**Kick-off: flow-through dissolution testing system**

Pharmaceutical development and quality laboratories need to follow how fast tablets and powders dissolve in flowing medium. We will supply a complete closed-loop set: a seven-cell tester and a seven-channel pump of our own, with a bought stirrer, bottles and photometer. We plan 60 systems a year.

**Test**
- Six samples and one blank, in large cells to USP apparatus 4: 22.6 mm bore, 40° cone, 25 mm filters.
- 1.5 to 35 ml/min in each channel at 120 pulses a minute, within 5% of the setting, against up to 3 bar. A clogged filter must not raise the pressure further.
- Medium at 37 ± 0.5 °C in the cells. The tester is ready within 30 minutes from 20 °C.
- Aqueous media from pH 1 to 8.

**Use**
- All seven samples stay visible from the front.
- Cells are filled away from the instrument and go in and out as one set of up to 1.5 kg.
- One command closes all cells within 20 s. Fingers must be kept from the closing parts.
- The lines can be emptied with air after a run.

**Place and connections**
- A laboratory bench with mains only, under a shelf at 550 mm.
- Tester within 650 mm wide and 700 mm deep; pump within 350 × 350 mm. The whole set weighs no more than 100 kg.
- 230 V through IEC C14 inlets; the tester draws up to 1,100 W. RS-232 on DE-9 sockets.
- 500 ml bottles with GL 45 necks; photometer cuvettes with 1/4-28 flat-bottom ports; tube 3.2 mm outside, 1.6 mm bore.

We have our own sheet-metal, machining, welding and electronics shops. Regular suppliers cover castings, mouldings, extrusions, rubber, springs, technical ceramics, coating and printed parts.

**Design reasoning**

**What the brief fixes**

At 3 bar, medium pushes a cell's filter head up with 0.3 MPa × π × 13.05² = 160 N. Seven cells therefore need well over 1.1 kN. At 120 pulses a minute, 4 ml/min is only 33 mm³ a stroke. Heating seven channels of 35 ml/min from 20 °C takes about 290 W.

**Seeing, warming and closing seven cells**

1. **One straight row at 61 mm pitch.** A ring of seven would be only about 195 mm across, but its front cells would hide the rear ones. The row is 420 mm over the jackets and fits the width.

2. **Water jackets, not a heated metal block.** A block would hide the samples. Each polycarbonate cell stands in a clear acrylic jacket. A circulator feeds the jackets from a 7.5 l stainless bath, and standpipes return the water. In the bath, each channel has 0.96 m of coiled 316 tube (8.5 turns of 36 mm).

3. **A removable cell block.** An acrylic carrier holds the seven cells and slides out on two PVC rails under the clamping head. Raised, the cells hang 22 mm above their seats and clear the spigots, which rise 6.5 mm from them. One track and its corner of the carrier are 8 mm shorter, so the block goes home one way round only.

4. **A sprung socket for each cell.** A rigid head would load the tallest cell first. Each spring (2.8 mm wire, 22 mm outside, 4.5 active coils) has about 17 N/mm and presses with 210 N after 3.5 mm of give.

5. **Two lead screws, not air cylinders.** The springs and seals ask 1.63 kN. Air at 6 bar would need two 42 mm bores and a supply that the bench lacks. A 3.2 N m gearmotor on Tr14×3 screws gives 3.2 × 2π × 0.30 / 0.003 = 2.0 kN. A belt keeps the screws in step. They lock themselves, so there is no brake. The nuts stand in line with the cells; two 16 mm rods behind them guide the head and carry its stop collars.

6. **Milled 6061 beam and bridge.** At the beam's middle the moment is 121 N m, and the section through a socket bore sees about 32 MPa. If beam and bridge had their drilled sections at a cell throughout, they would part by 1.6 mm at the middle cell. Even with the head stopped 0.5 mm early by its switch, that cell's spring would press with about 175 N, against 160 N.

7. **A window that permits the drive.** The pane drops 118 mm onto the loading tray. A coded switch with two contacts then releases the clamp motor, one contact for each lead. A fixed pane guards the gap above.

**Metering 33 mm³ without valves**

8. **Stroke sets the flow.** The pulse rate is fixed, so speed can't. Peristaltic tube wears and its flow drifts; check valves would have to seat cleanly on 33 mm³. An 8 mm alumina piston turns as it strokes, and a flat on it opens the inlet and outlet in turn.

9. **A swivelling head.** With a 12 mm crank radius, flow is 50.3 mm² × 24 mm × 120/min × sin(angle), or 145 ml/min × sin(angle). That is 1.5 ml/min at 0.6° and 35 at 14°; the stop is at 15°.

10. **A motor for each channel.** Pressure and return spring load the piston with 27 N, which asks 27 × 12 × sin 14° = 78 N mm before friction. The stepper is rated 300 N mm. The stroke actuator needs an estimated 52 N of its 60 N. A sensor behind each outlet port reports the pressure, by which the channel's stroke is corrected.

11. **Two staggered stacks.** Motor and actuator occupy 77 mm of height. Seven in one stack would take 539 mm before base and cap. Stacks 200 mm apart, offset by 50 mm, fit under the shelf.

**Keeping medium, water and mains apart**

12. The tester's bulkhead and electronics tray, and the pump's motor plate, divide wet from dry. Spills on the mount block run through gutters and sumps to hoses in the floor.

13. Relief valves at 3 bar discharge into seven visible tubes. Valves at 3.5 bar in the pump answer a kinked tube or blocked cuvette. A block of 4/2 valves lets air into the lines.

14. PTFE tubes hang in slack loops behind the moving beam. Colour-coded fittings identify the channels.

**Making 60 sets**

At most 420 of any cell part are needed a year, so we choose processes without moulds.
- **Chassis and metal covers:** laser-cut, bent DC01 or 5052, 2 mm thick with 2 mm inside radii, but for the cheeks' rolled corners and the pump's flat 6 mm base. Most are powder-coated; threads and earth points are masked.
- **Bath:** 1.5 mm 304, bent as a trough with flat welded ends, then passivated.
- **Beam, bridge, top plate:** milled from plate and anodised.
- **Mount block:** milled PVC. It outgrows the aluminium bridge when warm, so its four outer screws have 5.8 mm holes.
- **Cells, jackets, PTFE inserts and filter heads, PPSU seats and pump heads:** turned, since they seal on round faces.
- **Carrier, window, tray and tinted pump covers:** laser-cut acrylic; the covers are bent hot.
- **Bought:** motors, screws, bearings, ceramic sets, seals, valves, pumps, heater, supplies and sensors.

**Assembly and service**

1. Weld and fit out the bath; screw it to the plinth.
2. Build the bridge with mount block, coils, screws and rods. Add the head, top plate and belt.
3. Lower this portal over the bath; screw it to the posts and the bulkhead.
4. Fit pumps, valves, electronics and rear housing.
5. Add front housing, window, hood and top cover. Screw in the seats from above.
6. Load the cell block, set the plungers and fit the cheeks.
7. Build the pump channels on the motor plate; close the tower and connect the units.

The loading tray lifts off a hatch for cleaning the bath. Seats change from above. Replacing a coil means taking out the portal, which we accept because coils can be flushed in place.

**Check against the brief**

- **Seven channels, cell geometry, visibility:** met; 22.6 mm, 40°, 25 mm filters, one clear row. The top 11.5 mm of each 35.5 mm chamber lies behind the PTFE insert.
- **Flow range and pulses:** the stroke gives up to 37 ml/min at 120 a minute; whether the actuator can set full flow against 3 bar is to be tested.
- **Flow within 5%:** to be tested below about 5 ml/min. At 3 bar, bending and piston leakage lose an estimated 0.24 ml/min, so an uncorrected stroke would hold 5% only from about 5 ml/min, and at 1 bar from about 1.6. A clogging filter shifts that pressure during a run, so each channel has a pressure sensor at its pump outlet, and its loss per bar is calibrated. At 1.5 ml/min, 5% is 0.075 ml/min. The sensor's error of 0.06 bar takes 0.24 × 0.06 / 3 = 0.005 of this, and the 0.06 ml/min of leakage, if it grows by half in warm medium, takes 0.03. The remaining 0.04 ml/min is 22 mm × 0.04 / 145 = 0.006 mm of the stroke actuator's travel; whether it sets that under load is to be tested.
- **Pressure limit:** 3 bar valves fitted; their opening pressure is to be tested, and so is the middle cell's seal, which has only about 15 N in hand at 3 bar. A spring 10% weak or a valve 0.3 bar late would use that up, so the middle springs need shims, or beam and bridge more depth, before release.
- **37 ± 0.5 °C:** to be tested, above all at 35 ml/min with cold medium. The coils' heat transfer is not worked out yet and must be first, since it decides their length.
- **Ready in 30 minutes:** 7.5 kg × 4.19 × 17 K / 0.9 kW = 10 minutes without losses; to be tested.
- **pH 1 to 8:** to be tested; the stainless coils, screens and medium probe are the doubt at pH 1. If they corrode, they must be made of a nickel alloy such as C-276.
- **1.5 kg set:** to be tested; the carrier's rib alone sags 0.4 mm of the 1 mm clearance, but the plate's front edge has no rib and can twist further down. That twist is still to be calculated; if it takes up the clearance, the front edge must be stiffened.
- **Closing:** met; 45 mm at 3.6 mm/s takes 12.5 s of the 20 s.
- **Finger protection:** provided by window and interlock; to be tested.
- **Emptying with air:** provided; to be tested.
- **Tester size:** met; 580 × 611 × 478 mm over handles, couplings and air loop, within 650 × 700 mm and under the 550 mm shelf.
- **Pump size:** met; 292 × 298 × 492 mm over screws, knob and inlet, within 350 × 350 mm and under the same shelf.
- **Mass:** 85.4 kg estimated; to be weighed.
- **Power:** met on rated values; the 900 W heater and about 115 W of 24 V loads leave 85 W of the 1,100 W for the supply's losses and the heater's tolerance. The draw is to be measured.
- **Connections:** met with the stated ports, necks, tube and sockets. Mains is the only supply needed, as the tester has its own air pump and bath.

The stroke actuator has little reserve. Its slides need fresh grease every half year; dry, they could ask an estimated 62 N at full flow. This stays open: a stronger actuator or slides that run without grease must be chosen before release. The clamp has no encoder, so two end switches and the motor current must tell a closed head from a jammed one.

design.py (build123d, millimetres) builds the pieces and their assembly, and ends with product, the parts list, where each made piece names the folder of its shop programs. Its other words: bodies: what moves as one, the first standing still; joins: how the copies of a body hold; joints: a tree, each at 0 in the pose drawn; stops: copies that meet at the end of a range; loops: pins that close a linkage; couples: gears, screws, belts and cables; followers: pushed along until they touch; springs: their two ends; cables: drawn only; order: each copy with the way it comes from, and how far; show: about six seconds of the product at work; window: a spring in windows of both bodies; yearly: how many are made in a year; spec: the ratings, loads, sizes and flows of such a product; drives: what moves each axis; tools: tool points with their payload; unit: two parts of one bought reducer or screw. Part 1 of 5:

FILE: design.py
"""Flow-through dissolution system: seven-cell tester, seven-channel piston pump, stirrer with bottles"""

import functools
import math

from build123d import *


# ---------------------------------------------------------------- sizes
SHEET = 2  # chassis and covers; the inside bend radius is one thickness
SEAM = 0.2  # gap at a welded corner
PITCH_OF = {2.5: 0.45, 2.85: 0.635, 3: 0.5, 4: 0.7, 5: 0.8, 6: 1, 8: 1, 10: 1, 16: 1, 22: 1.5, 6.35: 0.907}
CLEAR = {2.5: 2.9, 3: 3.4, 4: 4.5, 5: 5.5, 6: 6.6}
PORT, PORT_DEPTH, TUBE, TUBE_BORE = 6.35, 8, 3.2, 1.6  # 1/4-28 flat-bottom ports, 1/8 inch tube
STANDOFF_HOLE, STANDOFF_HIGH, CLINCH_HOLE, BOARD = 4.2, 8, {3: 4.2, 4: 5.4, 6: 8.7}, 1.6
COLOURS = {"Black": "#202020", "Red": "#d8262c", "Orange": "#f0601c", "Yellow": "#f0d030", "Green": "#18a868", "Blue": "#2048b0", "Violet": "#b848b8"}
CHANNELS = range(len(COLOURS))


def both(points):
    """The points and their mirror images across the centre line."""
    return [(side * p[0], *p[1:]) for side in (-1, 1) for p in points]


def whole(half):
    """A symmetric outline from its right half."""
    return [*half, *((-p[0], *p[1:]) for p in reversed(half))]


def row(pitch, count=len(CHANNELS), middle=0):
    return [middle + pitch * (k - (count - 1) / 2) for k in range(count)]


def corners(u, v, middle=(0, 0)):
    return [(middle[0] + a * u, middle[1] + b * v) for a in (-1, 1) for b in (-1, 1)]


def shifted(points, by):
    return [(p[0] + by[0], p[1] + by[1]) for p in points]


def ring(radius, count, start=0):
    turns = [math.radians(start + 360 * k / count) for k in range(count)]
    return [(radius * math.cos(a), radius * math.sin(a)) for a in turns]


# Tester chassis
FOOT, PLINTH_X, PLINTH_Y, RIM_Z = 10, 245, 542, 45
FLOOR = FOOT + SHEET
BASE_X, BASE_FRONT, BASE_Z = PLINTH_X - SHEET, SHEET, 15
DECK_X, DECK_Z, DECK_BACK, DECK_CORNER, DECK_NOSE, DECK_FLAT, DECK_HEM, DECK_CHIN = 259, 220, 158, -27, -57, 76, 189, 174
WALL_X, BULKHEAD_Y = 227, 286
CHEEK_X, CHEEK_Y, CHEEK_Z, CHEEK_R = 279, (160, 290), (52, 452), 28
POST_Y = (CHEEK_Y[0] + SHEET, 192)
HEIGHT, HOOD_Y, HOOD_SEAM, HOOD_HEM, CHIN = 470, 155, 186, 366, (96, 128, 343)
REAR_Z, REAR_Y = 363, PLINTH_Y - SHEET  # rear housing
TRAY_X, TRAY_Y, TRAY_T = 220.5, (76, 179), 6  # its top lies 1 mm under the feet of the cell block in its rails
FEET = corners(205, 228, (0, PLINTH_Y / 2))
HATCH, HATCH_AT, HAND_HOLE, HATCH_PLAY = (220, 66), (40, 115), (200, 52), 0.5  # the loading tray lifts off a hatch over the bath's hand hole
RIM_SCREWS = {"base": [(60, 30), (135, 30)], "rear": [(320, 30), (510, 30)]}
POST_FOOT_SCREW, BULKHEAD_FOOT_SCREWS = (213, 179), both([(70, 301), (170, 301)])
PLINTH_DRAINS = [*both([(120, 30), (120, 270), (80, 318)]), (200, 440)]
DECK_STUDS = both([(231, 22), (231, 140)])
LID_SCREWS = both([(230, 310), (230, 515)])
CHEEK_FRONT_SCREWS, CHEEK_SIDE_SCREWS = [(240, 241), (240, 405)], [(274, 190), (274, 404)]
HOOD_SCREWS, GUIDE_SCREWS = [(172, 443), (182, 443)], [(180, 256), (180, 404)]
HANDLE_AT, HANDLE_SPAN, HANDLE_RISE = (88, 120), 110, 17
HANDLE_SCREWS = [(HANDLE_AT[0] + y, HANDLE_AT[1] + z) for y, z in ring(HANDLE_SPAN / 2, 2, HANDLE_RISE)]
LEVEL_AT, LEVEL_D, BUTTON_AT, GROMMET_AT = (144, 141), 50, (212, 28), (128, 72)
LEVEL_MARKS, LEVEL_MARK = row(10, 2), (1.5, 0.3)  # the lowest and the highest level; width and depth
HOLDER_X, HOLDER_Y, HOLDER_Z, SHELF_Z, HOLDER_BEVEL = 74, -38, (17, 170), 49, 7
LEAK_X, LEAK_Y, RELIEF_Z, RELIEF_PORT_Z, RELIEF_SCREWS = row(20), -16, (146, 169), 161, both([(50, 157.5)])
SIDE_PORT_Y, SIDE_PORT_Z, SIDE_PORT_SCREWS, UNION = row(16, middle=65), 207, [(41, 197.5), (89, 197.5)], 2 * PORT_DEPTH
HOOD_LEAN = math.atan2(HOOD_Y - CHIN[1], HEIGHT - CHIN[2])
KEYPAD_DOWN, KEYPAD, LCD, LCD_AT = 63, (184, 78), (69, 36), (-41.5, 5)
TAIL_SLOT, TAIL_AT = (32, 6.5), (50, -34)  # passes the keypad's plug, JST XH, 11 ways, 29.8 x 5.7
KEYPAD_PLANE = Plane((0, HOOD_Y - KEYPAD_DOWN * math.sin(HOOD_LEAN), HEIGHT - KEYPAD_DOWN * math.cos(HOOD_LEAN)), x_dir=(1, 0, 0), z_dir=(0, -math.cos(HOOD_LEAN), math.sin(HOOD_LEAN)))

# Bath, 7.5 l to the middle of the sight glass
TANK_X, TANK_Y, TANK_Z, TANK_T, TANK_STEP = 220, (46, 284), (66, 174), 1.5, (178, 159)
TANK_MID = sum(TANK_Y) / 2
LEG_X, LEG_LONG, LEG_WIDE, LEG_SCREWS = 165, 200, 26, [(15, -70), (15, 70)]
HEATER, HEATER_STUDS, SPUDS = (300, 150, 8), corners(125, 55, (0, TANK_MID)), [(110, 80)]
BATH_PROBE_AT, FLOAT_AT = (-150, 110), (-100, 110)
FLOAT_DEEP = (40, 58)  # under the lid: the float lets go below the lowest level and above the coils
ELBOW_AT, ELBOW_DROP, ELBOW_REACH, SPUD_HOLE = (140, 266), 16, 34, 10.2  # the drain, flush in the floor
OVERFLOW_AT, OVERFLOW_Z, OVERFLOW_D, OVERFLOW_WALL = (-120, 68), (6, 151), 16, 1.5  # from 8 mm under the lowest rim out through the plinth

# Clamp, but for the cells' places
CELL_X, CELL_Y = row(61), 228
SCREW_X, ROD_Y, ROD_D, ROD_SEAT, END_X = 252.5, 270, 16, 6, 274
BRIDGE_Z, BRIDGE_Y, END_Y, BEARING_Z, BEARING_FIT, LIGHT_FIT = (161, 181), 180, 198, 167, 0.02, 0.01
CIRCLIP, CIRCLIP_GROOVE = 1.2, (31.4, 1.3)  # DIN 472 for a bore of 30
# Spills run along two gutters in the mount block into a sump at each end of the bridge, and from there through the floor
GUTTER_Y, GUTTER, SUMP_X, SUMP_Y, SUMP_DEEP, SUMP_DRAIN, SPILL_HOSE = (191, 265), (10, 3), (208, 224, 231), (183, 204, 283), 4, (225, 272), 8
BLOCK_X, BLOCK_Y, BLOCK_Z, GASKET_T = 209, (182, 284), (BRIDGE_Z[1], 203), 2
SEAT_Z = BLOCK_Z[1] + GASKET_T
WATER_IN, WATER_OUT, GALLERY_Y, FEED_X, BLOCK_PORT_Z = 12.5, -19, CELL_Y + 15, 152.5, 193
GALLERY, GALLERY_SEAL, GALLERY_GROOVE = (378, 6.5), (382.5, 11), (2.6, 1.55)  # the seal's centre line; width and depth for a 2 mm cord
COIL_R, COIL_TURNS, COIL_PITCH, COIL_Z, COIL_LEAD, COIL_BEND = 18, 8.5, 5, 78, 5, 10
COIL_IN_Y, SEAT_RING_Z = CELL_Y + 2 * COIL_R, SEAT_Z + 4.2
BLOCK_SCREWS = both([(30.5, 255), (30.5, 200), (152.5, 200), (91.5, 255), (201, 255)])
GROWTH_HOLE, GROWTH_FROM = 5.8, 100  # ISO 273 coarse for M5: the outer screws move with the warm mount block
SEAT_THREAD, SEAT_DEEP, SEAT_SEAL, SEAT_KEY, PEG_R, PEG_D, PEG_LONG = 8, 9, (4, 1.5, 1.15), (3, 4), 25.5, 3, 10  # O-ring: bore, cord, squeezed; key: across, deep
SEAT_FLOOR = BLOCK_Z[1] - SEAT_DEEP
PROBE_AT, PROBE_D = (CELL_Y, (BLOCK_Z[0] + PORT_DEPTH + SEAT_FLOOR) / 2), 1.6  # between the first coil and its seat
PEG_Z = SEAT_Z - 0.5 - PEG_LONG
BEAM_Z, BEAM_HALF, TOP_Z, RIB_Y = (352, 387), 20, (418, 428), 252
STROKE, LIFT, SOCKET_GIVE, SPRING_POCKET = 45, 22, 3.5, 24
CELL_Z = SEAT_Z + LIFT
SOCKET_Z, NUT_SCREWS, MOUNT_SCREWS = 342, [(-16, 0), (16, 0)], [(0, -25), (0, 25)]
SPRING_WIRE, SPRING_OUTER, SPRING_FITTED = 2.8, 22, BEAM_Z[0] + SPRING_POCKET - SOCKET_Z - 4
PORTAL_X, POST_SCREW_Y, SPACER_X = [-200, -70, 70, 200], 186, 214
MOTOR_Z, MOTOR_SCREWS, COLLAR_PIN_Z, COLLAR_SET_Z = 137, ring(14, 4, 45), 157, 145
SCREW_D, SCREW_CORE, SCREW_LEAD = 14, 10.5, 3  # Tr14x3, ISO 2904
PULLEY_D, PULLEY_RIM, BELT_Z, BELT_LONG = 30.7, 100, TOP_Z[1] + 8.5, 1115  # HTD 5M: 20 teeth are 100 mm round
IDLER_X, IDLER_SLOT = -152.5, 20  # the slot gives the belt 3 mm of slack, or takes up 3.8
BELT_HALF = (BELT_LONG - PULLEY_RIM) / 2 - SCREW_X
IDLER_AT = (IDLER_X, CELL_Y + math.sqrt((BELT_HALF ** 2 - SCREW_X ** 2) * (1 - (IDLER_X / BELT_HALF) ** 2)))
CABLE_Y = 279  # the display's lead rises behind the belt, wherever the idler stands
RAIL_X, RAIL_Y, RAIL_Z, RAIL_SCREWS = (214.5, 226), (185, 268), (274, 308), both([(220.25, CELL_Y - 11), (220.25, CELL_Y + 11)])
CARRIER_X, CARRIER_Y, CARRIER_T, CARRIER_LEG_X, CARRIER_LEG_T, ACRYLIC = 220, (196, 260), 6, 210.5, 3, 4
FLANGE_Z = 64.5
CARRIER_Z = CELL_Z + FLANGE_Z - CARRIER_T
TRACK_PLAY, TRACK_ROOM, KEY_CUT = 0.4, 0.6, 8  # the left track and that corner of the carrier are 8 shorter, so that the block goes in one way round only
TRACK_X, DETENT_AT = CARRIER_X + TRACK_PLAY, (240, CARRIER_Z + (CARRIER_T + TRACK_ROOM) / 2)
NOTCH_DEEP, NOTCH_FLANK, NOTCH_AHEAD, PLUNGER_TIP, PLUNGER_STROKE = 2, 30, 0.6, 2.7, 2  # the plungers bear on the rear flank and hold the block against the tracks' ends
PLUNGER_OUT = TRACK_PLAY + NOTCH_DEEP + PLUNGER_TIP / 2 - (PLUNGER_TIP / 2 + NOTCH_AHEAD * math.sin(math.radians(NOTCH_FLANK))) / math.cos(math.radians(NOTCH_FLANK))
STRIPPER_X, STRIPPER_Y, STRIPPER_Z, STRIPPER_T, STRIPPER_SLOT, STRIPPER_SCREWS = 213.5, 214, (283, 304), 3, 49, both([(61, 290), (183, 290)])
SENSOR_X, SENSOR_GAP, SENSOR_LONG, LOOP_Z, CABLE_X, FLAG, FLAG_Z = -152.5, 1.2, 50, 335, -30.5, (16, 16, 1), 276  # the switches reach 1.6 for certain and 2.2 at most
# Each head switch is on only in the last 0.5 mm before its stop collars: 'down' when the roof of a notch in the beam halves its face, with 202 of the springs' 211 N,
# and 'up' when the floor of a relief does, which keeps the beam out of its reach for the rest of the stroke.
# Their nuts set that point; the motor's current then tells the processor whether the cells are clamped.
SWITCH_NOTCH, SWITCH_EARLY, UP_SWITCH_X = (24, 10, 4), 0.5, -91.5
SWITCH_EDGE = BEAM_Z[0] + SWITCH_NOTCH[2]
# y and z of the faces: block in, head down, head up
SENSORS = [(CARRIER_Y[1] + FLAG[2] + SENSOR_GAP, FLAG_Z), *((CELL_Y + BEAM_HALF + SENSOR_GAP, z) for z in (SWITCH_EDGE - STROKE + SWITCH_EARLY, SWITCH_EDGE - SWITCH_EARLY))]
SWITCH_HOLES = [(x, z) for x, (_, z) in zip((SENSOR_X, SENSOR_X, UP_SWITCH_X), SENSORS)]
WINDOW_X, WINDOW_Y, WINDOW_Z, WINDOW_T, GUARD_T = 224.5, 170, (344, HEIGHT - SHEET), 6, 3  # 30 N bow the pane by 8 mm at most, and draw each end 0.2 out of its 3.5 mm of groove
WINDOW_DROP = WINDOW_Z[0] - DECK_Z - TRAY_T
GUIDE_X, GUIDE_Y, GUIDE_Z, GUARD_Z = (221, WALL_X), (164.5, 184), (224, 436), (345, 416)
# Two plungers in notches hold the 4.3 N window up with 8 to 17 N, friction left out; on its edges they brake it with 7 N
SIDE_PLAY, CATCH_AT, WINDOW_NECK = TRACK_PLAY, (WINDOW_Y + WINDOW_T / 2, 352), (223.5, 434)
GRIP_PITCH, LOCK_X, LOCK, LOCK_SCREWS = 24, 90, (36, 13, 26), both([(11, 17)])  # 20 mm of room for the fingers between the two grips

# Rear compartment
TRAY_AT, TRAY_ENDS, TRAY_FOOT_SCREWS = -20, (326, 534), [(-5, 350), (-5, 510)]
SHIELD_X, SHIELD_Z, SHIELD_TOP, SHIELD_WAY, DISPLAY_WAY = -234, 56, REAR_Z - 3, (SENSOR_X, FLAG_Z + 6), (-40, LOOP_Z)
BOARDS = {"control": (110, 96), "power": (110, 70), "display": (188, 64), "stepper": (80, 48)}
BOARD_HOLES = {name: corners(w / 2 - 5, h / 2 - 5) for name, (w, h) in BOARDS.items()} | {"stepper": both([(35, 0)])}
PLUGS = {"control": {"24 V in": (-48, 26), "24 V to the bus": (-48, -26), "stepper bus": (-22, -30), "power board": (-28, -42), "programming": (-4, -42), "RS-232 1": (16, -42), "RS-232 2": (31, -42),
                     "lamp": (49, -30), "Pt100 2": (49, -11), "Pt100 1": (49, 7), "display": (49, 26), "button": (-24, 42), **{f"input {n + 1}": (x, 42) for n, x in enumerate(row(14, 3, 16))}},
         "power": {"24 V in": (-48, 16), "window switch": (34, 29), "clamp motor": (-31, 28), "control board": (-28.5, -29), "valves": (22, -29),
                   "circulator": (49, 17), "air pump": (49, 7), "heater relay": (49, -3), "float switch": (49, -16)},
         "display": {"control board": (CABLE_X, -16), "keypad": (TAIL_AT[0], 24), "programming": (72, -8), "graphic display": (LCD_AT[0], 16)},
         "stepper": {"bus in": (-21, -17), "bus out": (21, -17), "pump motor": (-21, 17), "stroke motor": (21, 17), "pressure sensor": (0, 17)}}
REAR_EARTH_AT, BULKHEAD_EARTH_AT, PLINTH_EARTH_AT, BASE_EARTH_AT, LID_EARTH_AT = (-190, 130), (-200, 120), (-170, 410), (85, 30), (-190, 480)
CONTROL_AT, POWER_AT, SUPPLY_AT, RELAY_AT, EARTH_AT = (425, 279), (460, 192), (430, 90), (365, 190), (510, 290)
SUPPLY_SCREWS, RELAY_STUDS = both([(39, 0)]), [(0, -24), (0, 24)]
CIRCULATOR_AT, AIR_PUMP_AT, VALVES_AT, DRAIN_AT, INLET_AT, DATA_AT = (110, 408), (30, 400), (125, 490), (222, 56), (-150, 90), [(-150, 280), (-195, 280)]
CIRCULATOR_SCREWS, AIR_PUMP_SCREWS, VALVE_SCREWS = both([(38, 0)]), [(0, -38), (0, 38)], both([(98, 0)])
FLOOR_NUTS = both([POST_FOOT_SCREW]) + BULKHEAD_FOOT_SCREWS + TRAY_FOOT_SCREWS + shifted(CIRCULATOR_SCREWS, CIRCULATOR_AT) + shifted(AIR_PUMP_SCREWS, AIR_PUMP_AT) + shifted(VALVE_SCREWS, VALVES_AT)
WAY_D, WAY_Z, TRAY_WAY, AIR_LOOP = 32, 38, (430, 136), [(128, 330), (156, 330)]  # where cables and tubes pass
BULKHEAD_WAYS = [(x, WAY_Z) for x in (-208, -110, 30, 110, 208)]
PROBE_WAY = (-232, PROBE_AT[1])
SMALL_WAYS = [*((x, LOOP_Z) for x in (*CELL_X, CABLE_X)), PROBE_WAY]
INLET_CUT, INLET_SCREWS, DATA_CUT, DATA_SCREWS, JACK = (28, 48), both([(20, 0)]), (19, 11), both([(12.5, 0)]), 2.85  # DE-9 to IEC 60807, with 4-40 jack posts

# Pump tower, about the line between the cap's front corners
TOWER = Location((452, 345, 0))
CAP_X, CAP_BACK, CAP_NOSE, CAP_FLAT, CAP_HEM, CAP_Z, CAP_FALL = 144, 232, -40, 78, 424, 486, 0.155
PUMP_FOOT, PUMP_FLOOR, PLATE_Y, COLUMN_X, COLUMN_Y, COLUMN_Z = 18, 24, 154, 66, -14, 430
COLUMN_MID = (PUMP_FLOOR + COLUMN_Z) / 2
HEAD_X, PIVOT_TO_PLATE, HEAD_ROLL = 100, 24, 10
PORT_Z, PORT_SHIFT, PORT_GAP, PORT_PAD, PORT_RECESS = row(-50, middle=242), 6, 9, (36, 40), (16, 0.5)
HEADS = [(HEAD_X if k % 2 else -HEAD_X, z) for k, z in enumerate(PORT_Z)]
PADS = [(-PORT_SHIFT if k % 2 else PORT_SHIFT, z) for k, z in enumerate(PORT_Z)]
PUMP_PORTS = [[(x, z + PORT_GAP), (x, z - PORT_GAP)] for x, z in PADS]  # out, in
STRIP_STUDS = [(0, PORT_Z[-1] - 28), (0, PORT_Z[0] + 28)]
BYPASS = (26, 16)  # lengths of the relief valve behind each out port, and of the tee behind its in port
GAUGE = 14  # length of the pressure sensor between each out port and its relief valve
CRANK_R, SWIVEL, LEVER, ACTUATOR_Z, SHELF_TOP, GUIDE_PIN_Y, NOSE_Y, HEAD_PORT = 12, 15, 22, -42, -27, -19, -42, 17
PAST_HOME, PRELOAD_AT, PRELOAD_Y, PRELOAD_WIRE, PRELOAD_OUTER, HEAD_PIN_R = 1.5, (-26, -14), -5, 0.9, 9, 13
NEMA17, NEMA11 = corners(15.5, 15.5), [(-11.5, -11.5), (11.5, 11.5)]
PUMP_FEET, PLATE_FOOT_SCREWS = corners(112, 85, (0, 120)), both([(50, 174)])
PUMP_HANDLE_Y, PUMP_HANDLE_SCREWS, FLANGE_Y = 178, both([(56, 0)]), 170
REAR_COVER_Z, CAP_SCREW_Z, SIDE_SCREWS, COLUMN_SCREWS = (70, 385), 438, both([(50, COLUMN_MID - 185), (50, COLUMN_MID + 185)]), [(3, COLUMN_MID - 160), (3, COLUMN_MID + 160)]
COVER_X, COVER_T, COVER_SCREWS = 50, 3, both([(56, z) for z in row(120, 3, COLUMN_MID)])
# Supply and boards lie behind the motor plate, which keeps the medium from them; its one opening is above the highest fitting
PUMP_SUPPLY_AT, PUMP_CONTROL_AT, PUMP_INLET_AT, PUMP_DATA_AT = (0, 208), (0, 362), (0, 75), [(75, 410), (115, 410)]
COVER_EARTH_AT, PUMP_EARTH_AT, CAP_EARTH_AT = (45, 60), (100, 60), (-60, 435)
FAN_AT, FAN, FAN_SCREWS, PUMP_VENTS = (100, 66), (60, 25), corners(25, 25), both([(x, z) for x in row(10, 5, 95) for z in (325, 375)])  # in below, out above
PLATE_WAYS, PUMP_DRAINS = [(0, 432)], [(x, 80) for x in row(HEAD_X, 3)]
PUMP_LCD, PUMP_LCD_AT, PUMP_LCD_STUDS, PUMP_BUTTON_AT, LAMP_AT, KNOB_AT = (72, 25), (0, 460), both([(43, 0)]), (-64, 445), (-62, 474), (64, 444)
CAP_PLANE = Plane((0, PUMP_HANDLE_Y, CAP_Z - CAP_FALL * PUMP_HANDLE_Y), x_dir=(1, 0, 0), z_dir=(0, CAP_FALL, 1))

# Stirrer
STIRRER, PLATE_Z = Location((454, -270, 0), (0, 0, -1.7)), 56
BOTTLES = [(409, -177), (508, -208), (419, -78), (510, -108), (424, 14), (513, -12), (468, 100)]
BOTTLE_R, BOTTLE_H, BOTTLE_FLOOR, CAP_H, CAP_PORTS = 43, 165, 4, 22, both([(9.5, 0)])
CAP_VENT_AT, CAP_VENT_D = (0, -11), 1  # lets out the air that blows the lines empty
PHOTOMETER = Location((803, 5, 0), (0, 0, -6))
CUVETTE_Y, CUVETTE_Z, PANEL_X = row(-14, middle=215), (208, 180), 188


# ---------------------------------------------------------------- features
CUT = Mode.SUBTRACT
WAY = {"x": Vector(1, 0, 0), "y": Vector(0, 1, 0), "z": Vector(0, 0, 1)}


def plane(axis, level):
    """The sketch plane across an axis; its coordinates are (y, z), (x, z) or (x, y). A Plane may stand for the axis."""
    if isinstance(axis, Plane):
        return axis.offset(level)
    return {"x": Plane.YZ.offset(level), "y": Plane.XZ.offset(-level), "z": Plane.XY.offset(level)}[axis]


def push(sketch, axis, span, mode):
    way = axis.z_dir if isinstance(axis, Plane) else WAY[axis]
    extrude(sketch, amount=abs(span[1] - span[0]), dir=way * math.copysign(1, span[1] - span[0]), mode=mode)


def outline(points, on=Plane.XY):
    """A polygon; a third number rounds that corner."""
    with BuildSketch(on) as s:
        Polygon(*(p[:2] for p in points), align=None)
        for u, v, r in (p for p in points if len(p) == 3):
            fillet(s.vertices().sort_by_distance((u, v, 0))[0], r)
    return s.sketch


def prism(axis, span, points, mode=Mode.ADD):
    push(outline(points, plane(axis, span[0])), axis, span, mode)


def pads(axis, span, size, points=((0, 0),), r=0, turn=0, mode=Mode.ADD):
    with BuildSketch(plane(axis, span[0])) as s:
        with Locations(*points):
            if 2 * r == min(size):
                SlotOverall(max(size), min(size), rotation=turn + 90 * (size[1] > size[0]))
            elif r:
                RectangleRounded(*size, r, rotation=turn)
            else:
                Rectangle(*size, rotation=turn)
    push(s.sketch, axis, span, mode)


def block(x, y, z, r=0, mode=Mode.ADD):
    pads("z", z, (abs(x[1] - x[0]), abs(y[1] - y[0])), [(sum(x) / 2, sum(y) / 2)], r, mode=mode)


def pins(axis, span, d, points=((0, 0),), mode=Mode.ADD):
    with BuildSketch(plane(axis, span[0])) as s:
        with Locations(*points):
            Circle(d / 2)
    push(s.sketch, axis, span, mode)


def holes(axis, span, d, points=((0, 0),)):
    pins(axis, span, d, points, CUT)


def tapped(axis, face, depth, d, points=((0, 0),), beyond=3):
    """A blind thread from a face, with its tap drill some pitches deeper."""
    holes(axis, (face, face + depth), d, points)
    holes(axis, (face, face + depth + math.copysign(beyond * PITCH_OF[d], depth)), round((d - PITCH_OF[d]) * 20) / 20, points)


def ports(axis, face, way, points):
    """1/4-28 flat-bottom ports."""
    holes(axis, (face, face + way * (PORT_DEPTH - 1.5)), PORT, points)
    holes(axis, (face, face + way * PORT_DEPTH), 5.45, points)


def hexagon(span, across_flats, mode=Mode.ADD):
    prism("z", span, ring(across_flats / math.sqrt(3), 6), mode)


def spanner_flats(span, across_flats, d):
    pads("z", span, (d, d), [(0, side * (across_flats + d) / 2) for side in (-1, 1)], mode=CUT)


def turned(profile, mode=Mode.ADD):
    """A body of revolution about z from (radius, z) points."""
    revolve(outline(profile, Plane.XZ), Axis.Z, mode=mode)


def groove(r, floor, z, width=2):
    """The four profile points of a ring groove that begins at z."""
    return [(r, z), (floor, z), (floor, z + width), (r, z + width)]


def flat(axis, level, points):
    """A flat face of a sheet, as points in space."""
    return [plane(axis, level).from_local_coords(p) for p in points]


def wall(a, b, z, z_b=None):
    """An upright face of a sheet from a to b in plan, between two heights at each end."""
    z_b = z_b or z
    return [Vector(*a, z[0]), Vector(*b, z_b[0]), Vector(*b, z_b[1]), Vector(*a, z[1])]


def folded(t, outward, faces, folds, r=None, relief=0):
    """Sheet of thickness t behind sharp-cornered faces. folds: (parent, child) pairs that are bent, with inside radius r.
    Faces that meet without a fold are a welded corner. outward: the side of the first face that has no metal. relief: a notch at both ends of each bend."""
    r, faces = r or t, [list(f) for f in faces]
    sides = lambda f: list(zip(f, f[1:] + f[:1]))
    normal = lambda f: sum((a.cross(b) for a, b in sides(f)), Vector()).normalized()

    def shared(f, g):
        for m, (a, b) in enumerate(sides(f)):
            way = (b - a).normalized()
            for n, (c, d) in enumerate(sides(g)):
                low, high = sorted(((c - a).dot(way), (d - a).dot(way)))
                if (c - a).cross(way).length + (d - a).cross(way).length < 1e-4 and min(high, (b - a).length) - max(low, 0) > 1:
                    return m, n, way, (d - c).dot(way) > 0

    if normal(faces[0]).dot(Vector(outward)) < 0:
        faces[0].reverse()
    for i, j in folds:
        if shared(faces[i], faces[j])[3]:
            faces[j].reverse()
    normals, inset, bends = [normal(f) for f in faces], [[0] * len(f) for f in faces], []
    for i, j in [*folds, *((i, j) for j in range(len(faces)) for i in range(j) if (i, j) not in folds)]:
        if edge := shared(faces[i], faces[j]):
            m, n, way, _ = edge
            angle = normals[i].get_angle(normals[j])
            convex, half = normals[i].cross(normals[j]).dot(way) > 0, math.tan(math.radians(angle / 2))
            if (i, j) in folds:
                inset[i][m] = inset[j][n] = (r + t * convex) * half
                bends.append((i, j, m, n, way, angle, convex))
            elif abs(angle - 90) < 1:
                inset[j][n] = t + SEAM
            else:
                inset[i][m] = inset[j][n] = t * half + SEAM
    flats = []
    for face, up, backs in zip(faces, normals, inset):
        lines = [(a + up.cross((b - a).normalized()) * back, (b - a).normalized()) for (a, b), back in zip(sides(face), backs)]
        flats.append([p + u * ((q - p).cross(v).dot(up) / u.cross(v).dot(up)) for (p, u), (q, v) in zip(lines[-1:] + lines, lines)])
        extrude(Face(Wire.make_polygon(flats[-1])), amount=t, dir=-up)
    for i, j, m, n, way, angle, convex in bends:
        a, b = sides(flats[i])[m]
        reach = sorted((p - a).dot(way) for p in sides(flats[j])[n])
        a, b, up = a + way * (max(reach[0], 0) + relief), a + way * (min(reach[1], (b - a).length) - relief), normals[i]
        section = Face(Wire.make_polygon([a, b, b - up * t, a - up * t]))
        revolve(section, Axis(a - up * (r + t), way) if convex else Axis(a + up * r, -way), angle)


def fan(count):
    """Folds of a tray: each further face hangs on the first."""
    return [(0, k + 1) for k in range(count)]


# ---------------------------------------------------------------- tester: chassis and covers
def make_plinth():
    plan, rim = whole([(PLINTH_X, 0), (PLINTH_X, PLINTH_Y)]), (FOOT, RIM_Z)
    with BuildPart() as p:
        folded(SHEET, (0, 0, -1), [flat("z", FOOT, plan), *(wall(plan[k - 1], plan[k], rim) for k in (0, 2, 1, 3))], fan(4))
        holes("x", (-PLINTH_X, PLINTH_X), CLEAR[4], RIM_SCREWS["base"] + RIM_SCREWS["rear"])
        holes("z", (FOOT, FLOOR), CLEAR[4], both(shifted(LEG_SCREWS, (LEG_X, TANK_MID))))
        holes("z", (FOOT, FLOOR), CLINCH_HOLE[4], FLOOR_NUTS)
        holes("z", (FOOT, FLOOR), 8, PLINTH_DRAINS)
        holes("z", (FOOT, FLOOR), SPILL_HOSE + 2, both([SUMP_DRAIN]))
        holes("z", (FOOT, FLOOR), OVERFLOW_D + 4, [OVERFLOW_AT])
        holes("z", (FOOT, FLOOR), 4, [PLINTH_EARTH_AT])
    return p.part


def make_right_post():
    top, (front, back) = CHEEK_Z[1] - 3, POST_Y
    with BuildPart() as p:
        folded(SHEET, (-1, 0, 0), [wall((WALL_X, front), (WALL_X, back), (FLOOR + SHEET, top)), wall((WALL_X, front), (250, front), (CHEEK_Z[0] + 4, top)),
                                   flat("z", FLOOR + SHEET, [(WALL_X, front + 4), (WALL_X, back), (204, back), (204, front + 4)])], fan(2))
        holes("z", (FLOOR, FLOOR + SHEET), CLEAR[4], [POST_FOOT_SCREW])
        holes("x", (WALL_X, WALL_X + SHEET), CLEAR[4], [(POST_SCREW_Y, sum(BRIDGE_Z) / 2), (POST_SCREW_Y, sum(TOP_Z) / 2)])
        holes("x", (WALL_X, WALL_X + SHEET), CLEAR[3], HOOD_SCREWS + GUIDE_SCREWS)
        holes("x", (WALL_X, WALL_X + SHEET), CLINCH_HOLE[6], [CATCH_AT])
        holes("y", (front, front + SHEET), CLINCH_HOLE[4], CHEEK_FRONT_SCREWS)
    return p.part


def make_left_post():
    return mirror(make_right_post(), Plane.YZ)


def make_bulkhead():
    """Carries the clamp and keeps splashes from the electrics."""
    x, y, z, skin = CHEEK_X - 2 * SHEET, BULKHEAD_Y, (CHEEK_Z[0] + 4, CHEEK_Z[1] - 4), (BULKHEAD_Y, BULKHEAD_Y + SHEET)
    with BuildPart() as p:
        folded(SHEET, (0, -1, 0), [flat("y", y, whole([(239, FLOOR), (239, z[0] - 6), (228, z[0] - 6), (228, z[0]), (x, z[0]), (x, z[1]), (222, z[1]), (222, HEIGHT - 5)])),
                                   *(wall((s * x, y), (s * x, y - 22), z) for s in (-1, 1)), flat("z", FLOOR, whole([(239, y), (239, y + 24)]))], fan(3))
        holes("z", (FLOOR, FLOOR + SHEET), CLEAR[4], BULKHEAD_FOOT_SCREWS)
        holes("x", (-CHEEK_X, CHEEK_X), CLINCH_HOLE[4], CHEEK_SIDE_SCREWS)
        holes("y", skin, CLEAR[4], [(u, sum(level) / 2) for u in PORTAL_X for level in (BRIDGE_Z, TOP_Z)] + STRIPPER_SCREWS)
        holes("y", skin, 10, [(u, BLOCK_PORT_Z) for u in CELL_X] + SMALL_WAYS)
        holes("y", skin, 18, [(FEED_X, BLOCK_PORT_Z), (ELBOW_AT[0], TANK_Z[0] - ELBOW_DROP), *SPUDS])
        holes("y", skin, 8.3, SWITCH_HOLES)
        holes("y", skin, WAY_D, BULKHEAD_WAYS)
        holes("y", skin, 4, [BULKHEAD_EARTH_AT])
    return p.part


def make_base_housing():
    top, back, front = DECK_Z - SHEET, DECK_BACK + 1, (BASE_FRONT, BASE_FRONT + SHEET)
    with BuildPart() as p:
        folded(SHEET, (0, -1, 0), [wall((-BASE_X, BASE_FRONT), (BASE_X, BASE_FRONT), (BASE_Z, top - 4)),
                                   *(wall((s * BASE_X, BASE_FRONT), (s * BASE_X, back), (BASE_Z, top)) for s in (-1, 1)),
                                   *(flat("z", top, [(s * BASE_X, 10), (s * BASE_X, back), (s * 224, back), (s * 224, 10)]) for s in (-1, 1))], [(0, 1), (0, 2), (1, 3), (2, 4)])
        holes("x", (-BASE_X, BASE_X), CLINCH_HOLE[4], RIM_SCREWS["base"])
        holes("x", (-BASE_X, BASE_X), CLEAR[6], HANDLE_SCREWS)
        holes("z", (top - SHEET, top), CLEAR[4], DECK_STUDS)
        holes("x", (0, BASE_X), 20, [GROMMET_AT])
        holes("x", (-BASE_X, 0), 4, [BASE_EARTH_AT])
        pads("x", (0, BASE_X), (110, 18), [(SIDE_PORT_Y[3], SIDE_PORT_Z - 6.5)], 4, mode=CUT)
        holes("y", front, LEVEL_D + 0.3, [LEVEL_AT])
        holes("y", front, 13, [(x, RELIEF_PORT_Z) for x in LEAK_X])
        holes("y", front, CLEAR[4], RELIEF_SCREWS)
    return p.part


def make_deck():
    plan, hem, chin = whole([(DECK_FLAT, DECK_NOSE), (DECK_X, DECK_CORNER), (DECK_X, DECK_BACK)]), (DECK_HEM, DECK_Z), (DECK_CHIN, DECK_Z)
    with BuildPart() as p:
        folded(SHEET, (0, 0, 1), [flat("z", DECK_Z, plan), wall(plan[5], plan[0], chin), wall(plan[0], plan[1], chin, hem), wall(plan[5], plan[4], chin, hem),
                                  wall(plan[1], plan[2], hem), wall(plan[4], plan[3], hem)], fan(5), relief=1)
        holes("z", (DECK_Z - SHEET, DECK_Z), 4, DECK_STUDS)
        holes("z", (DECK_Z - SHEET, DECK_Z), 16.3, [BUTTON_AT])
        pads("z", (DECK_Z - SHEET, DECK_Z), HATCH, [HATCH_AT], 4, mode=CUT)
        holes("x", (DECK_X - SHEET, DECK_X), 8.6, [(y, SIDE_PORT_Z) for y in SIDE_PORT_Y])
        holes("x", (DECK_X - SHEET, DECK_X), CLEAR[3], SIDE_PORT_SCREWS)
    return p.part


def make_loading_tray():
    with BuildPart() as p:
        pads("z", (0, TRAY_T), (2 * TRAY_X, TRAY_Y[1] - TRAY_Y[0]), r=1.5)
    return p.part


def make_tray_locator():
    """Cemented under the loading tray, it lies in the deck's hatch."""
    with BuildPart() as p:
        pads("z", (0, ACRYLIC), [size - HATCH_PLAY for size in HATCH], r=4)
    return p.part


def make_hood():
    corner, chin, hem = (lambda s: Vector(s * WALL_X, HOOD_Y, HEIGHT)), (lambda s: Vector(s * CHIN[0], *CHIN[1:])), (lambda s: Vector(s * WALL_X, HOOD_Y, HOOD_HEM))
    side, seam = GUIDE_Y[0] - 0.3, HOOD_SEAM - 0.5
    with BuildPart() as p:
        folded(SHEET, (0, -1, 0), [[corner(-1), chin(-1), chin(1), corner(1)], flat("z", HEIGHT, whole([(WALL_X, HOOD_Y), (WALL_X, seam)])),
                                   *([corner(s), chin(s), hem(s)] for s in (-1, 1)),
                                   *(flat("x", s * WALL_X, [(HOOD_Y, HEIGHT), (HOOD_Y, HOOD_HEM), (side, HOOD_HEM), (side, 437), (seam, 437), (seam, HEIGHT)]) for s in (-1, 1))],
               [(0, 1), (0, 2), (0, 3), (2, 4), (3, 5)])
        holes("x", (-WALL_X, WALL_X), 3, HOOD_SCREWS)  # four pitches in the steel, for the window leaves no room for a press nut
        pads(KEYPAD_PLANE, (0, -SHEET), (LCD[0] + 1, LCD[1] + 1), [LCD_AT], 1, mode=CUT)
        pads(KEYPAD_PLANE, (0, -SHEET), TAIL_SLOT, [TAIL_AT], 0.5, mode=CUT)
        holes(KEYPAD_PLANE, (0, -SHEET), STANDOFF_HOLE, BOARD_HOLES["display"])
    return p.part


def make_top_cover():
    plan, hem = whole([(WALL_X, HOOD_SEAM + 0.5), (WALL_X, CHEEK_Y[1])]), (CHEEK_Z[1] - 2, HEIGHT)
    with BuildPart() as p:
        folded(SHEET, (0, 0, 1), [flat("z", HEIGHT, plan), wall(plan[0], plan[1], hem), wall(plan[2], plan[3], hem), wall(plan[1], plan[2], hem)], fan(3))
        holes("z", (HEIGHT - SHEET, HEIGHT), CLEAR[4], both([(SPACER_X, CELL_Y)]))
    return p.part


def make_right_cheek():
    (front, back), inner = CHEEK_Y, WALL_X + SHEET + 0.5
    with BuildPart() as p:
        folded(SHEET, (1, 0, 0), [wall((CHEEK_X, front), (CHEEK_X, back), CHEEK_Z), wall((inner, front), (CHEEK_X, front), CHEEK_Z)], fan(1), CHEEK_R - SHEET)
        holes("y", (front, front + SHEET), CLEAR[4], CHEEK_FRONT_SCREWS)
        holes("x", (CHEEK_X - SHEET, CHEEK_X), CLEAR[4], CHEEK_SIDE_SCREWS)
    return p.part


def make_left_cheek():
    return mirror(make_right_cheek(), Plane.YZ)


def make_cheek_cap():
    x, y = (WALL_X + SHEET + 0.5, CHEEK_X - SHEET), (CHEEK_Y[0] + SHEET, CHEEK_Y[1])
    with BuildPart() as p:
        prism("z", (-SHEET / 2, SHEET / 2), [(x[0], y[0]), (x[1], y[0], CHEEK_R - SHEET), (x[1], y[1]), (x[0], y[1])])
    return p.part


def make_rear_housing():
    front, z, skin = CHEEK_Y[1] + 0.5, (BASE_Z, REAR_Z), (REAR_Y - SHEET, REAR_Y)
    with BuildPart() as p:
        folded(SHEET, (0, 1, 0), [wall((-BASE_X, REAR_Y), (BASE_X, REAR_Y), (BASE_Z, REAR_Z - 4)), *(wall((s * BASE_X, REAR_Y), (s * BASE_X, front), z) for s in (-1, 1)),
                                  *(flat("z", REAR_Z, [(s * BASE_X, front), (s * BASE_X, REAR_Y - 8), (s * 220, REAR_Y - 8), (s * 220, front)]) for s in (-1, 1))], [(0, 1), (0, 2), (1, 3), (2, 4)])
        holes("x", (-BASE_X, BASE_X), CLINCH_HOLE[4], RIM_SCREWS["rear"])
        holes("z", (REAR_Z - SHEET, REAR_Z), CLINCH_HOLE[4], LID_SCREWS)
        holes("y", skin, 10.3, [DRAIN_AT])
        sockets(skin, INLET_AT, DATA_AT)
        holes("y", skin, 4, [REAR_EARTH_AT])
        pads("y", skin, (4, 40), [(x, z) for x in row(10, 7, -80) for z in (90, 310)], 2, mode=CUT)
    return p.part


def sockets(skin, inlet, data):
    """Cut-outs for the IEC 60320 C14 inlet and the nine-pin D-subs."""
    pads("y", skin, INLET_CUT, [inlet], 1, mode=CUT)
    pads("y", skin, DATA_CUT, data, 1, mode=CUT)
    holes("y", skin, CLEAR[3], shifted(INLET_SCREWS, inlet))
    holes("y", skin, 3.1, jacks(data))


def jacks(data):
    return [q for socket in data for q in shifted(DATA_SCREWS, socket)]


def make_rear_lid():
    plan, top = whole([(BASE_X, CHEEK_Y[1] + 0.5), (BASE_X, REAR_Y + 2.5)]), REAR_Z + SHEET
    with BuildPart() as p:
        folded(SHEET, (0, 0, 1), [flat("z", top, plan), wall(plan[1], plan[2], (top - 15, top))], fan(1))
        holes("z", (REAR_Z, top), CLEAR[4], LID_SCREWS)
        holes("z", (REAR_Z, top), 10, AIR_LOOP)
        holes("z", (REAR_Z, top), 4, [LID_EARTH_AT])
    return p.part


def make_electronics_tray():
    """It and its long front flange wall the mains parts in, up to the lid; every tube stays outside."""
    x, y, top, skin = TRAY_AT, TRAY_ENDS, SHIELD_TOP, (TRAY_AT, TRAY_AT + SHEET)
    with BuildPart() as p:
        folded(SHEET, (-1, 0, 0), [wall((x, y[0]), (x, y[1]), (FLOOR, top)), flat("z", FLOOR, [(x, y[0] + 6), (x, y[1] - 6), (x + 26, y[1] - 6), (x + 26, y[0] + 6)]),
                                   wall((x, y[1]), (x - 24, y[1]), (SHIELD_Z + 4, top)), wall((x, y[0]), (SHIELD_X, y[0]), (SHIELD_Z, top))], fan(3))
        holes("z", (FLOOR, FLOOR + SHEET), CLEAR[4], TRAY_FOOT_SCREWS)
        holes("x", skin, STANDOFF_HOLE, shifted(BOARD_HOLES["control"], CONTROL_AT) + shifted(BOARD_HOLES["power"], POWER_AT))
        holes("x", skin, CLEAR[3], shifted(SUPPLY_SCREWS, SUPPLY_AT))
        holes("x", skin, 4, [*shifted(RELAY_STUDS, RELAY_AT), EARTH_AT])
        holes("x", skin, WAY_D, [TRAY_WAY])
        holes("y", (y[0] - SHEET, y[0]), WAY_D, [SHIELD_WAY])
        holes("y", (y[0] - SHEET, y[0]), 10, [DISPLAY_WAY])
    return p.part


def make_tube_holder():
    low, back = HOLDER_Z[0], BASE_FRONT - SHEET
    across = lambda a, b: [Vector(-HOLDER_X, *a), Vector(HOLDER_X, *a), Vector(HOLDER_X, *b), Vector(-HOLDER_X, *b)]
    path = [(back, HOLDER_Z[1]), (back, SHELF_Z), (HOLDER_Y + HOLDER_BEVEL, SHELF_Z), (HOLDER_Y, SHELF_Z - HOLDER_BEVEL), (HOLDER_Y, low), (HOLDER_Y + 14, low)]
    with BuildPart() as p:
        folded(SHEET, (0, -1, 0), [across(a, b) for a, b in zip(path, path[1:])], [(0, 1), (1, 2), (2, 3), (3, 4)])
        holes("z", (SHELF_Z - SHEET, SHELF_Z), 8, [(x, LEAK_Y) for x in LEAK_X])
        holes("y", (back, BASE_FRONT), 13, [(x, RELIEF_PORT_Z) for x in LEAK_X])
        holes("y", (back, BASE_FRONT), CLEAR[4], RELIEF_SCREWS)
    return p.part


def make_relief_block():
    """Leads what each relief valve lets off into its leak tube."""
    back, tubes, inlets = BASE_FRONT - SHEET, [(x, LEAK_Y) for x in LEAK_X], [(x, RELIEF_PORT_Z) for x in LEAK_X]
    with BuildPart() as p:
        block((-HOLDER_X, HOLDER_X), (-28, back), RELIEF_Z)
        holes("z", (RELIEF_Z[0], RELIEF_Z[0] + 8), 18, tubes)
        holes("z", (RELIEF_Z[0], RELIEF_PORT_Z + 3), 4, tubes)
        ports("y", back, -1, inlets)
        holes("y", (back, LEAK_Y), 2.5, inlets)
        tapped("y", back, -9.5, 4, RELIEF_SCREWS)
    return p.part


def make_inlet_block():
    with BuildPart() as p:
        block((0, UNION), (SIDE_PORT_Y[0] - 9, SIDE_PORT_Y[-1] + 9), (192, 214))
        holes("x", (0, UNION), PORT, [(y, SIDE_PORT_Z) for y in SIDE_PORT_Y])
        tapped("x", 0, 8, 3, SIDE_PORT_SCREWS)
    return p.part


def make_level_window():
    r = LEVEL_D / 2
    with BuildPart() as p:
        turned([(0, -4), (r - 0.5, -4), (r, -3.5), (r, 0), (r + 2, 0), (r + 2, 1), (r + 1, 2), (0, 2)])
        pads("z", (2 - LEVEL_MARK[1], 2), (LEVEL_D + 4, LEVEL_MARK[0]), [(0, y) for y in LEVEL_MARKS], mode=CUT)
    return p.part


def notch(x, plunger):
    """The three points of a detent in an edge at x, a little ahead of its plunger."""
    middle, wide = plunger - NOTCH_AHEAD, NOTCH_DEEP / math.tan(math.radians(NOTCH_FLANK))
    return [(x, middle - wide), (x - NOTCH_DEEP, middle, 1), (x, middle + wide)]


def make_window():
    """Its top is narrower, to pass between the hood's sides."""
    neck, shoulder = WINDOW_NECK
    with BuildPart() as p:
        prism("y", (0, WINDOW_T), whole([(WINDOW_X, WINDOW_Z[0], 2), *notch(WINDOW_X, CATCH_AT[1]), (WINDOW_X, shoulder - 6), (neck, shoulder), (neck, WINDOW_Z[1], 4)]))
        pads("y", (0, WINDOW_T), (24, 16), [(CABLE_X, WINDOW_Z[1])], 3, mode=CUT)  # passes the display's cable
        holes("y", (0, WINDOW_T), CLEAR[4], shifted(LOCK_SCREWS, (LOCK_X, WINDOW_Z[0])))
    return p.part


def make_window_grip():
    with BuildPart() as p:
        prism("z", (0, ACRYLIC), whole([(60, 0), (60, -12, 4)]))
    return p.part


def make_window_guide():
    """Reaches up to the hood's side, and is cut back where it passes the top plate."""
    (front, back), (low, high), narrow, end = GUIDE_Y, GUIDE_Z, BRIDGE_Y - 0.5, 24
    with BuildPart() as p:
        prism("x", GUIDE_X, [(front, low), (narrow, low), (narrow, low + end - 5, 10), (back, low + end), (back, high - end), (narrow, high - end + 5, 10), (narrow, high), (front, high)])
        block((GUIDE_X[0], WINDOW_X + SIDE_PLAY), (WINDOW_Y - 0.2, WINDOW_Y + WINDOW_T + 0.2), GUIDE_Z, mode=CUT)
        holes("x", GUIDE_X, 6.2, [(CATCH_AT[0], z) for z in (CATCH_AT[1], sum(GUIDE_Z) - CATCH_AT[1])])  # one for each side
        holes("x", GUIDE_X, 3, GUIDE_SCREWS)
    return p.part

def make_guard_pane():
    """Keeps fingers from the beam when the window is down."""
    with BuildPart() as p:
        prism("y", (0, GUARD_T), whole([(WALL_X - 0.5, z, 2) for z in GUARD_Z]))
    return p.part


# ---------------------------------------------------------------- tester: bath
def make_tank():
    """A trough; the two ends are welded into it."""
    (front, back), low = TANK_Y, TANK_Z[0]
    with BuildPart() as p:
        folded(TANK_T, (0, 0, -1), [flat("z", low, whole([(TANK_X, front), (TANK_X, back)])), wall((-TANK_X, front), (TANK_X, front), TANK_Z), wall((-TANK_X, back), (TANK_X, back), (low, TANK_STEP[1]))], fan(2))
        holes("y", (front, front + TANK_T), LEVEL_D + 0.3, [LEVEL_AT])
        holes("y", (back - TANK_T, back), SPUD_HOLE, SPUDS)
        holes("z", (low, low + TANK_T), SPUD_HOLE, [ELBOW_AT])
        holes("z", (low, low + TANK_T), OVERFLOW_D + 0.2, [OVERFLOW_AT])
    return p.part


def make_tank_end():
    front, back, low, high, (step, dam) = TANK_Y[0] + TANK_T, TANK_Y[1] - TANK_T, TANK_Z[0] + TANK_T, TANK_Z[1], TANK_STEP
    with BuildPart() as p:
        prism("x", (-TANK_T / 2, TANK_T / 2), [(front, low, TANK_T), (back, low, TANK_T), (back, dam), (step, dam), (step, high), (front, high)])
    return p.part


def make_overflow_pipe():
    with BuildPart() as p:
        pins("z", OVERFLOW_Z, OVERFLOW_D)
        holes("z", OVERFLOW_Z, OVERFLOW_D - 2 * OVERFLOW_WALL)
    return p.part


def make_tank_leg():
    high, y = TANK_Z[0] - FLOOR, (-LEG_LONG / 2, LEG_LONG / 2)
    with BuildPart() as p:
        folded(SHEET, (-1, 0, 0), [wall((0, y[0]), (0, y[1]), (0, high)), *(flat("z", z, [(0, y[0]), (0, y[1]), (LEG_WIDE, y[1]), (LEG_WIDE, y[0])]) for z in (0, high))], fan(2))
        holes("z", (0, SHEET), CLINCH_HOLE[4], LEG_SCREWS)
    return p.part


def make_tank_lid():
    x, top = TANK_X + 2 * TANK_T, TANK_Z[1] + TANK_T
    plan = whole([(x, TANK_Y[0] - TANK_T - 2.5), (x, TANK_STEP[0])])
    with BuildPart() as p:
        folded(TANK_T, (0, 0, 1), [flat("z", top, plan), wall(plan[0], plan[1], (top - 12, top)), wall(plan[2], plan[3], (top - 12, top))], fan(2))
        holes("z", (TANK_Z[1], top), 8.3, [BATH_PROBE_AT, FLOAT_AT])
        pads("z", (TANK_Z[1], top), HAND_HOLE, [HATCH_AT], 0.5, mode=CUT)
    return p.part


def make_bath_cover():
    """Lies on the hand hole, with its two tabs in it; a finger lifts it."""
    x, y = (size / 2 - HATCH_PLAY for size in HAND_HOLE)
    with BuildPart() as p:
        folded(TANK_T, (0, 0, 1), [flat("z", TANK_T, whole([(x, -y - 5), (x, y + 5)])), *(wall((s * x, -y), (s * x, y), (TANK_T - 12, TANK_T)) for s in (-1, 1))], fan(2))
        holes("z", (0, TANK_T), 20)
    return p.part


def make_spud():
    """Weld-in barb for 10 mm hose."""
    with BuildPart() as p:
        turned([(3.5, -1.5), (5, -1.5), (5, 0), (7.5, 0), (7.5, 1.5), (5, 1.5), (5, 17), (5.75, 17), (4.5, 24), (3.5, 24)])
    return p.part


def make_coil():
    """Preheating coil; the origin is the end of the outlet leg, under the seat spigot."""
    low = COIL_Z - BLOCK_Z[0] - PORT_DEPTH
    high, x = low + COIL_TURNS * COIL_PITCH, COIL_LEAD + COIL_BEND
    with BuildPart() as p:
        for y, z in ((0, high), (2 * COIL_R, low)):
            with BuildLine() as leg:
                FilletPolyline((0, y, 0), (0, y, z), (x, y, z), radius=COIL_BEND)
            with BuildSketch(Plane((0, y, 0))):
                Circle(TUBE / 2)
                Circle(TUBE_BORE / 2, mode=CUT)
            sweep(path=leg.line)
        with Locations((x, COIL_R, (low + high) / 2)):  # the open turns are drawn as one ring
            Cylinder(COIL_R + TUBE / 2, high - low + TUBE)
            Cylinder(COIL_R - TUBE / 2, high - low + TUBE, mode=CUT)
    return p.part


# ---------------------------------------------------------------- tester: clamp, but for block, seats and rails
CELLS = [(x, CELL_Y) for x in CELL_X]
SCREWS, RODS = both([(SCREW_X, CELL_Y)]), both([(SCREW_X, ROD_Y)])
POST_TAB = [(WALL_X, BRIDGE_Y), (WALL_X, END_Y, 5.5), (END_X, END_Y, 4), (END_X, BULKHEAD_Y, 4)]


def portal_screws(level):
    tapped("y", BULKHEAD_Y, -9.5, 4, [(x, level) for x in PORTAL_X])
    for side in (-1, 1):
        tapped("x", side * WALL_X, -side * 9.5, 4, [(POST_SCREW_Y, level)])


def make_bridge():
    low, high = BRIDGE_Z
    with BuildPart() as p:
        prism("z", BRIDGE_Z, whole(POST_TAB))
        holes("z", (low, BEARING_Z + 9), 30 - BEARING_FIT, SCREWS)  # 6200 bearings
        holes("z", (BEARING_Z - CIRCLIP_GROOVE[1], BEARING_Z), CIRCLIP_GROOVE[0], SCREWS)
        holes("z", (low, BEARING_Z + 10), 20, SCREWS)
        holes("z", BRIDGE_Z, SCREW_D + 1, SCREWS)
        (inner, neck, outer), (front, step, back) = SUMP_X, SUMP_Y
        for side in (-1, 1):
            prism("z", (high - SUMP_DEEP, high), [(side * x, y, 3.5) for x, y in ((inner, front), (neck, front), (neck, step - 7), (outer, step), (outer, back), (inner, back))], CUT)
        holes("z", BRIDGE_Z, 6, both([SUMP_DRAIN]))
        holes("z", (high - ROD_SEAT, high), ROD_D, RODS)
        holes("z", BRIDGE_Z, CLEAR[6], RODS)
        holes("z", (low, low + 7), 11, RODS)
        holes("z", BRIDGE_Z, 5, [q for s in SCREWS for q in shifted(MOUNT_SCREWS, s)])
        holes("z", BRIDGE_Z, 11, CELLS + [(x, COIL_IN_Y) for x in CELL_X])
        holes("z", BRIDGE_Z, 8, shifted(CELLS, (0, WATER_OUT)))
        holes("z", BRIDGE_Z, CLEAR[5], [(x, y) for x, y in BLOCK_SCREWS if abs(x) < GROWTH_FROM])
        holes("z", BRIDGE_Z, GROWTH_HOLE, [(x, y) for x, y in BLOCK_SCREWS if abs(x) > GROWTH_FROM])
        portal_screws((low + high) / 2)
    return p.part


def make_mount_block():
    """Holds the seven seats, shares the bath water out among the jackets and lets it fall back."""
    low, back = BLOCK_Z[0], BLOCK_Y[1]
    inlets, rear = [(x, COIL_IN_Y) for x in CELL_X], [(x, BLOCK_PORT_Z) for x in CELL_X]
    with BuildPart() as p:
        block((-BLOCK_X, BLOCK_X), BLOCK_Y, BLOCK_Z, 3)
        for grow, mode in ((GALLERY_GROOVE[0], CUT), (-GALLERY_GROOVE[0], Mode.ADD)):
            pads("z", (low, low + GALLERY_GROOVE[1]), [size + grow for size in GALLERY_SEAL], [(0, GALLERY_Y)], (GALLERY_SEAL[1] + grow) / 2, mode=mode)
        pads("z", (low, low + 15), GALLERY, [(0, GALLERY_Y)], GALLERY[1] / 2, mode=CUT)
        tapped("z", BLOCK_Z[1], 1.5 - SEAT_DEEP, SEAT_THREAD, CELLS, 1.5)
        holes("z", BLOCK_Z, 2.5, CELLS)
        pads("z", (BLOCK_Z[1] - GUTTER[1], BLOCK_Z[1]), (2 * BLOCK_X, GUTTER[0]), [(0, y) for y in GUTTER_Y], mode=CUT)
        tapped("x", -BLOCK_X, 8, 6, [PROBE_AT], 2)
        holes("x", (-BLOCK_X, CELL_X[0]), PROBE_D + 0.1, [PROBE_AT])
        holes("z", (PEG_Z, BLOCK_Z[1]), PEG_D - 0.05, shifted(CELLS, (0, PEG_R)))
        holes("z", (low + 13, BLOCK_Z[1]), 3.5, shifted(CELLS, (0, WATER_IN)))
        holes("z", BLOCK_Z, 4.5, shifted(CELLS, (0, WATER_OUT)))
        ports("z", low, 1, inlets + CELLS)
        holes("z", (low, BLOCK_PORT_Z + 2), 2, inlets)
        tapped("z", low, 13, 5, BLOCK_SCREWS)
        ports("y", back, -1, rear)
        holes("y", (back, COIL_IN_Y), 2, rear)
        tapped("y", back, -9.5, 10, [(FEED_X, BLOCK_PORT_Z)], 2)
        holes("y", (back, GALLERY_Y), 7, [(FEED_X, BLOCK_PORT_Z)])
    return p.part


SPIGOT_R, SPIGOT_GROOVE = 4.5, 3.3  # takes an O-ring 6.5 x 1.5 and plugs into a bore of 9.1


def make_seat_spigot():
    """Screwed in from above with a 3 mm key, so that it is changed in place; the coil behind it is flushed through its port. The lip squeezes the seat gasket by 15% and keeps it down when the cell lifts."""
    seat, lip, neck, core, tip, (key, deep) = GASKET_T, 5.97, 5.3, 3.35, SEAT_SEAL[2] - SEAT_DEEP, SEAT_KEY
    r, top = SEAT_THREAD / 2, seat + 6.5
    with BuildPart() as p:
        turned([(0, tip), (core, tip), (core, -6.5), (r, -5.8), (r, -1.5), (core, -1.5), (core, 0), (neck, 0), (neck, seat - 0.3), (lip, seat - 0.3), (lip, seat + 0.7), (SPIGOT_R, seat + 0.7),
                *groove(SPIGOT_R, SPIGOT_GROOVE, SEAT_RING_Z - 1 - BLOCK_Z[1]), (SPIGOT_R, top - 0.6), (SPIGOT_R - 0.4, top), (0, top)])
        holes("z", (tip, top), 2)
        holes("z", (top - deep - 1, top), key)
        hexagon((top - deep, top), key, CUT)
    return p.part


def make_seat_gasket():  # Shore 40; the spring's 210 N squeeze it a tenth, but it is drawn at full thickness
    with BuildPart() as p:
        pins("z", (0, GASKET_T), 52)
        holes("z", (0, GASKET_T), 10.3)
        holes("z", (0, GASKET_T), 3.5, [(0, WATER_IN)])
        holes("z", (0, GASKET_T), 4.5, [(0, WATER_OUT)])
        pads("z", (0, GASKET_T), (PEG_D, 2 * PEG_D), [(0, PEG_R + PEG_D / 2)], PEG_D / 2, mode=CUT)  # a peg keeps the holes over the water ports
    return p.part


def make_guide_rod():
    long, r = TOP_Z[0] - BRIDGE_Z[1] + 2 * ROD_SEAT, ROD_D / 2 - 0.02
    with BuildPart() as p:
        turned([(0, 0), (r - 0.8, 0), (r, 0.8), (r, long - 0.8), (r - 0.8, long), (0, long)])
        tapped("z", 0, 14, 6)
        tapped("z", long, -14, 6)
    return p.part


def make_thrust_collar():
    """Pinned to the lead screw under its bearing; the right one also takes the motor's shaft."""
    low, step = MOTOR_Z + 3, 151
    with BuildPart() as p:
        turned([(4, low + 0.4), (4.4, low), (9.5, low), (10, low + 0.5), (10, BEARING_Z - 1.5), (8, BEARING_Z - 1.5), (8, BEARING_Z), (5.4, BEARING_Z), (5, BEARING_Z - 0.4), (5, step), (4, step)])
        holes("x", (-10, 10), 4, [(0, COLLAR_PIN_Z)])
        holes("x", (0, 10), 4, [(0, COLLAR_SET_Z)])
    return p.part


def make_motor_mount():
    z = (MOTOR_Z, BRIDGE_Z[0])
    with BuildPart() as p:
        pads("z", z, (39, 62), r=3)
        block((-20, 20), (-18.5, 18.5), (MOTOR_Z + 4, z[1]), mode=CUT)
        holes("z", z, 22.1)
        holes("z", z, CLEAR[3], MOTOR_SCREWS)
        holes("z", z, CLEAR[5], MOUNT_SCREWS)
    return p.part
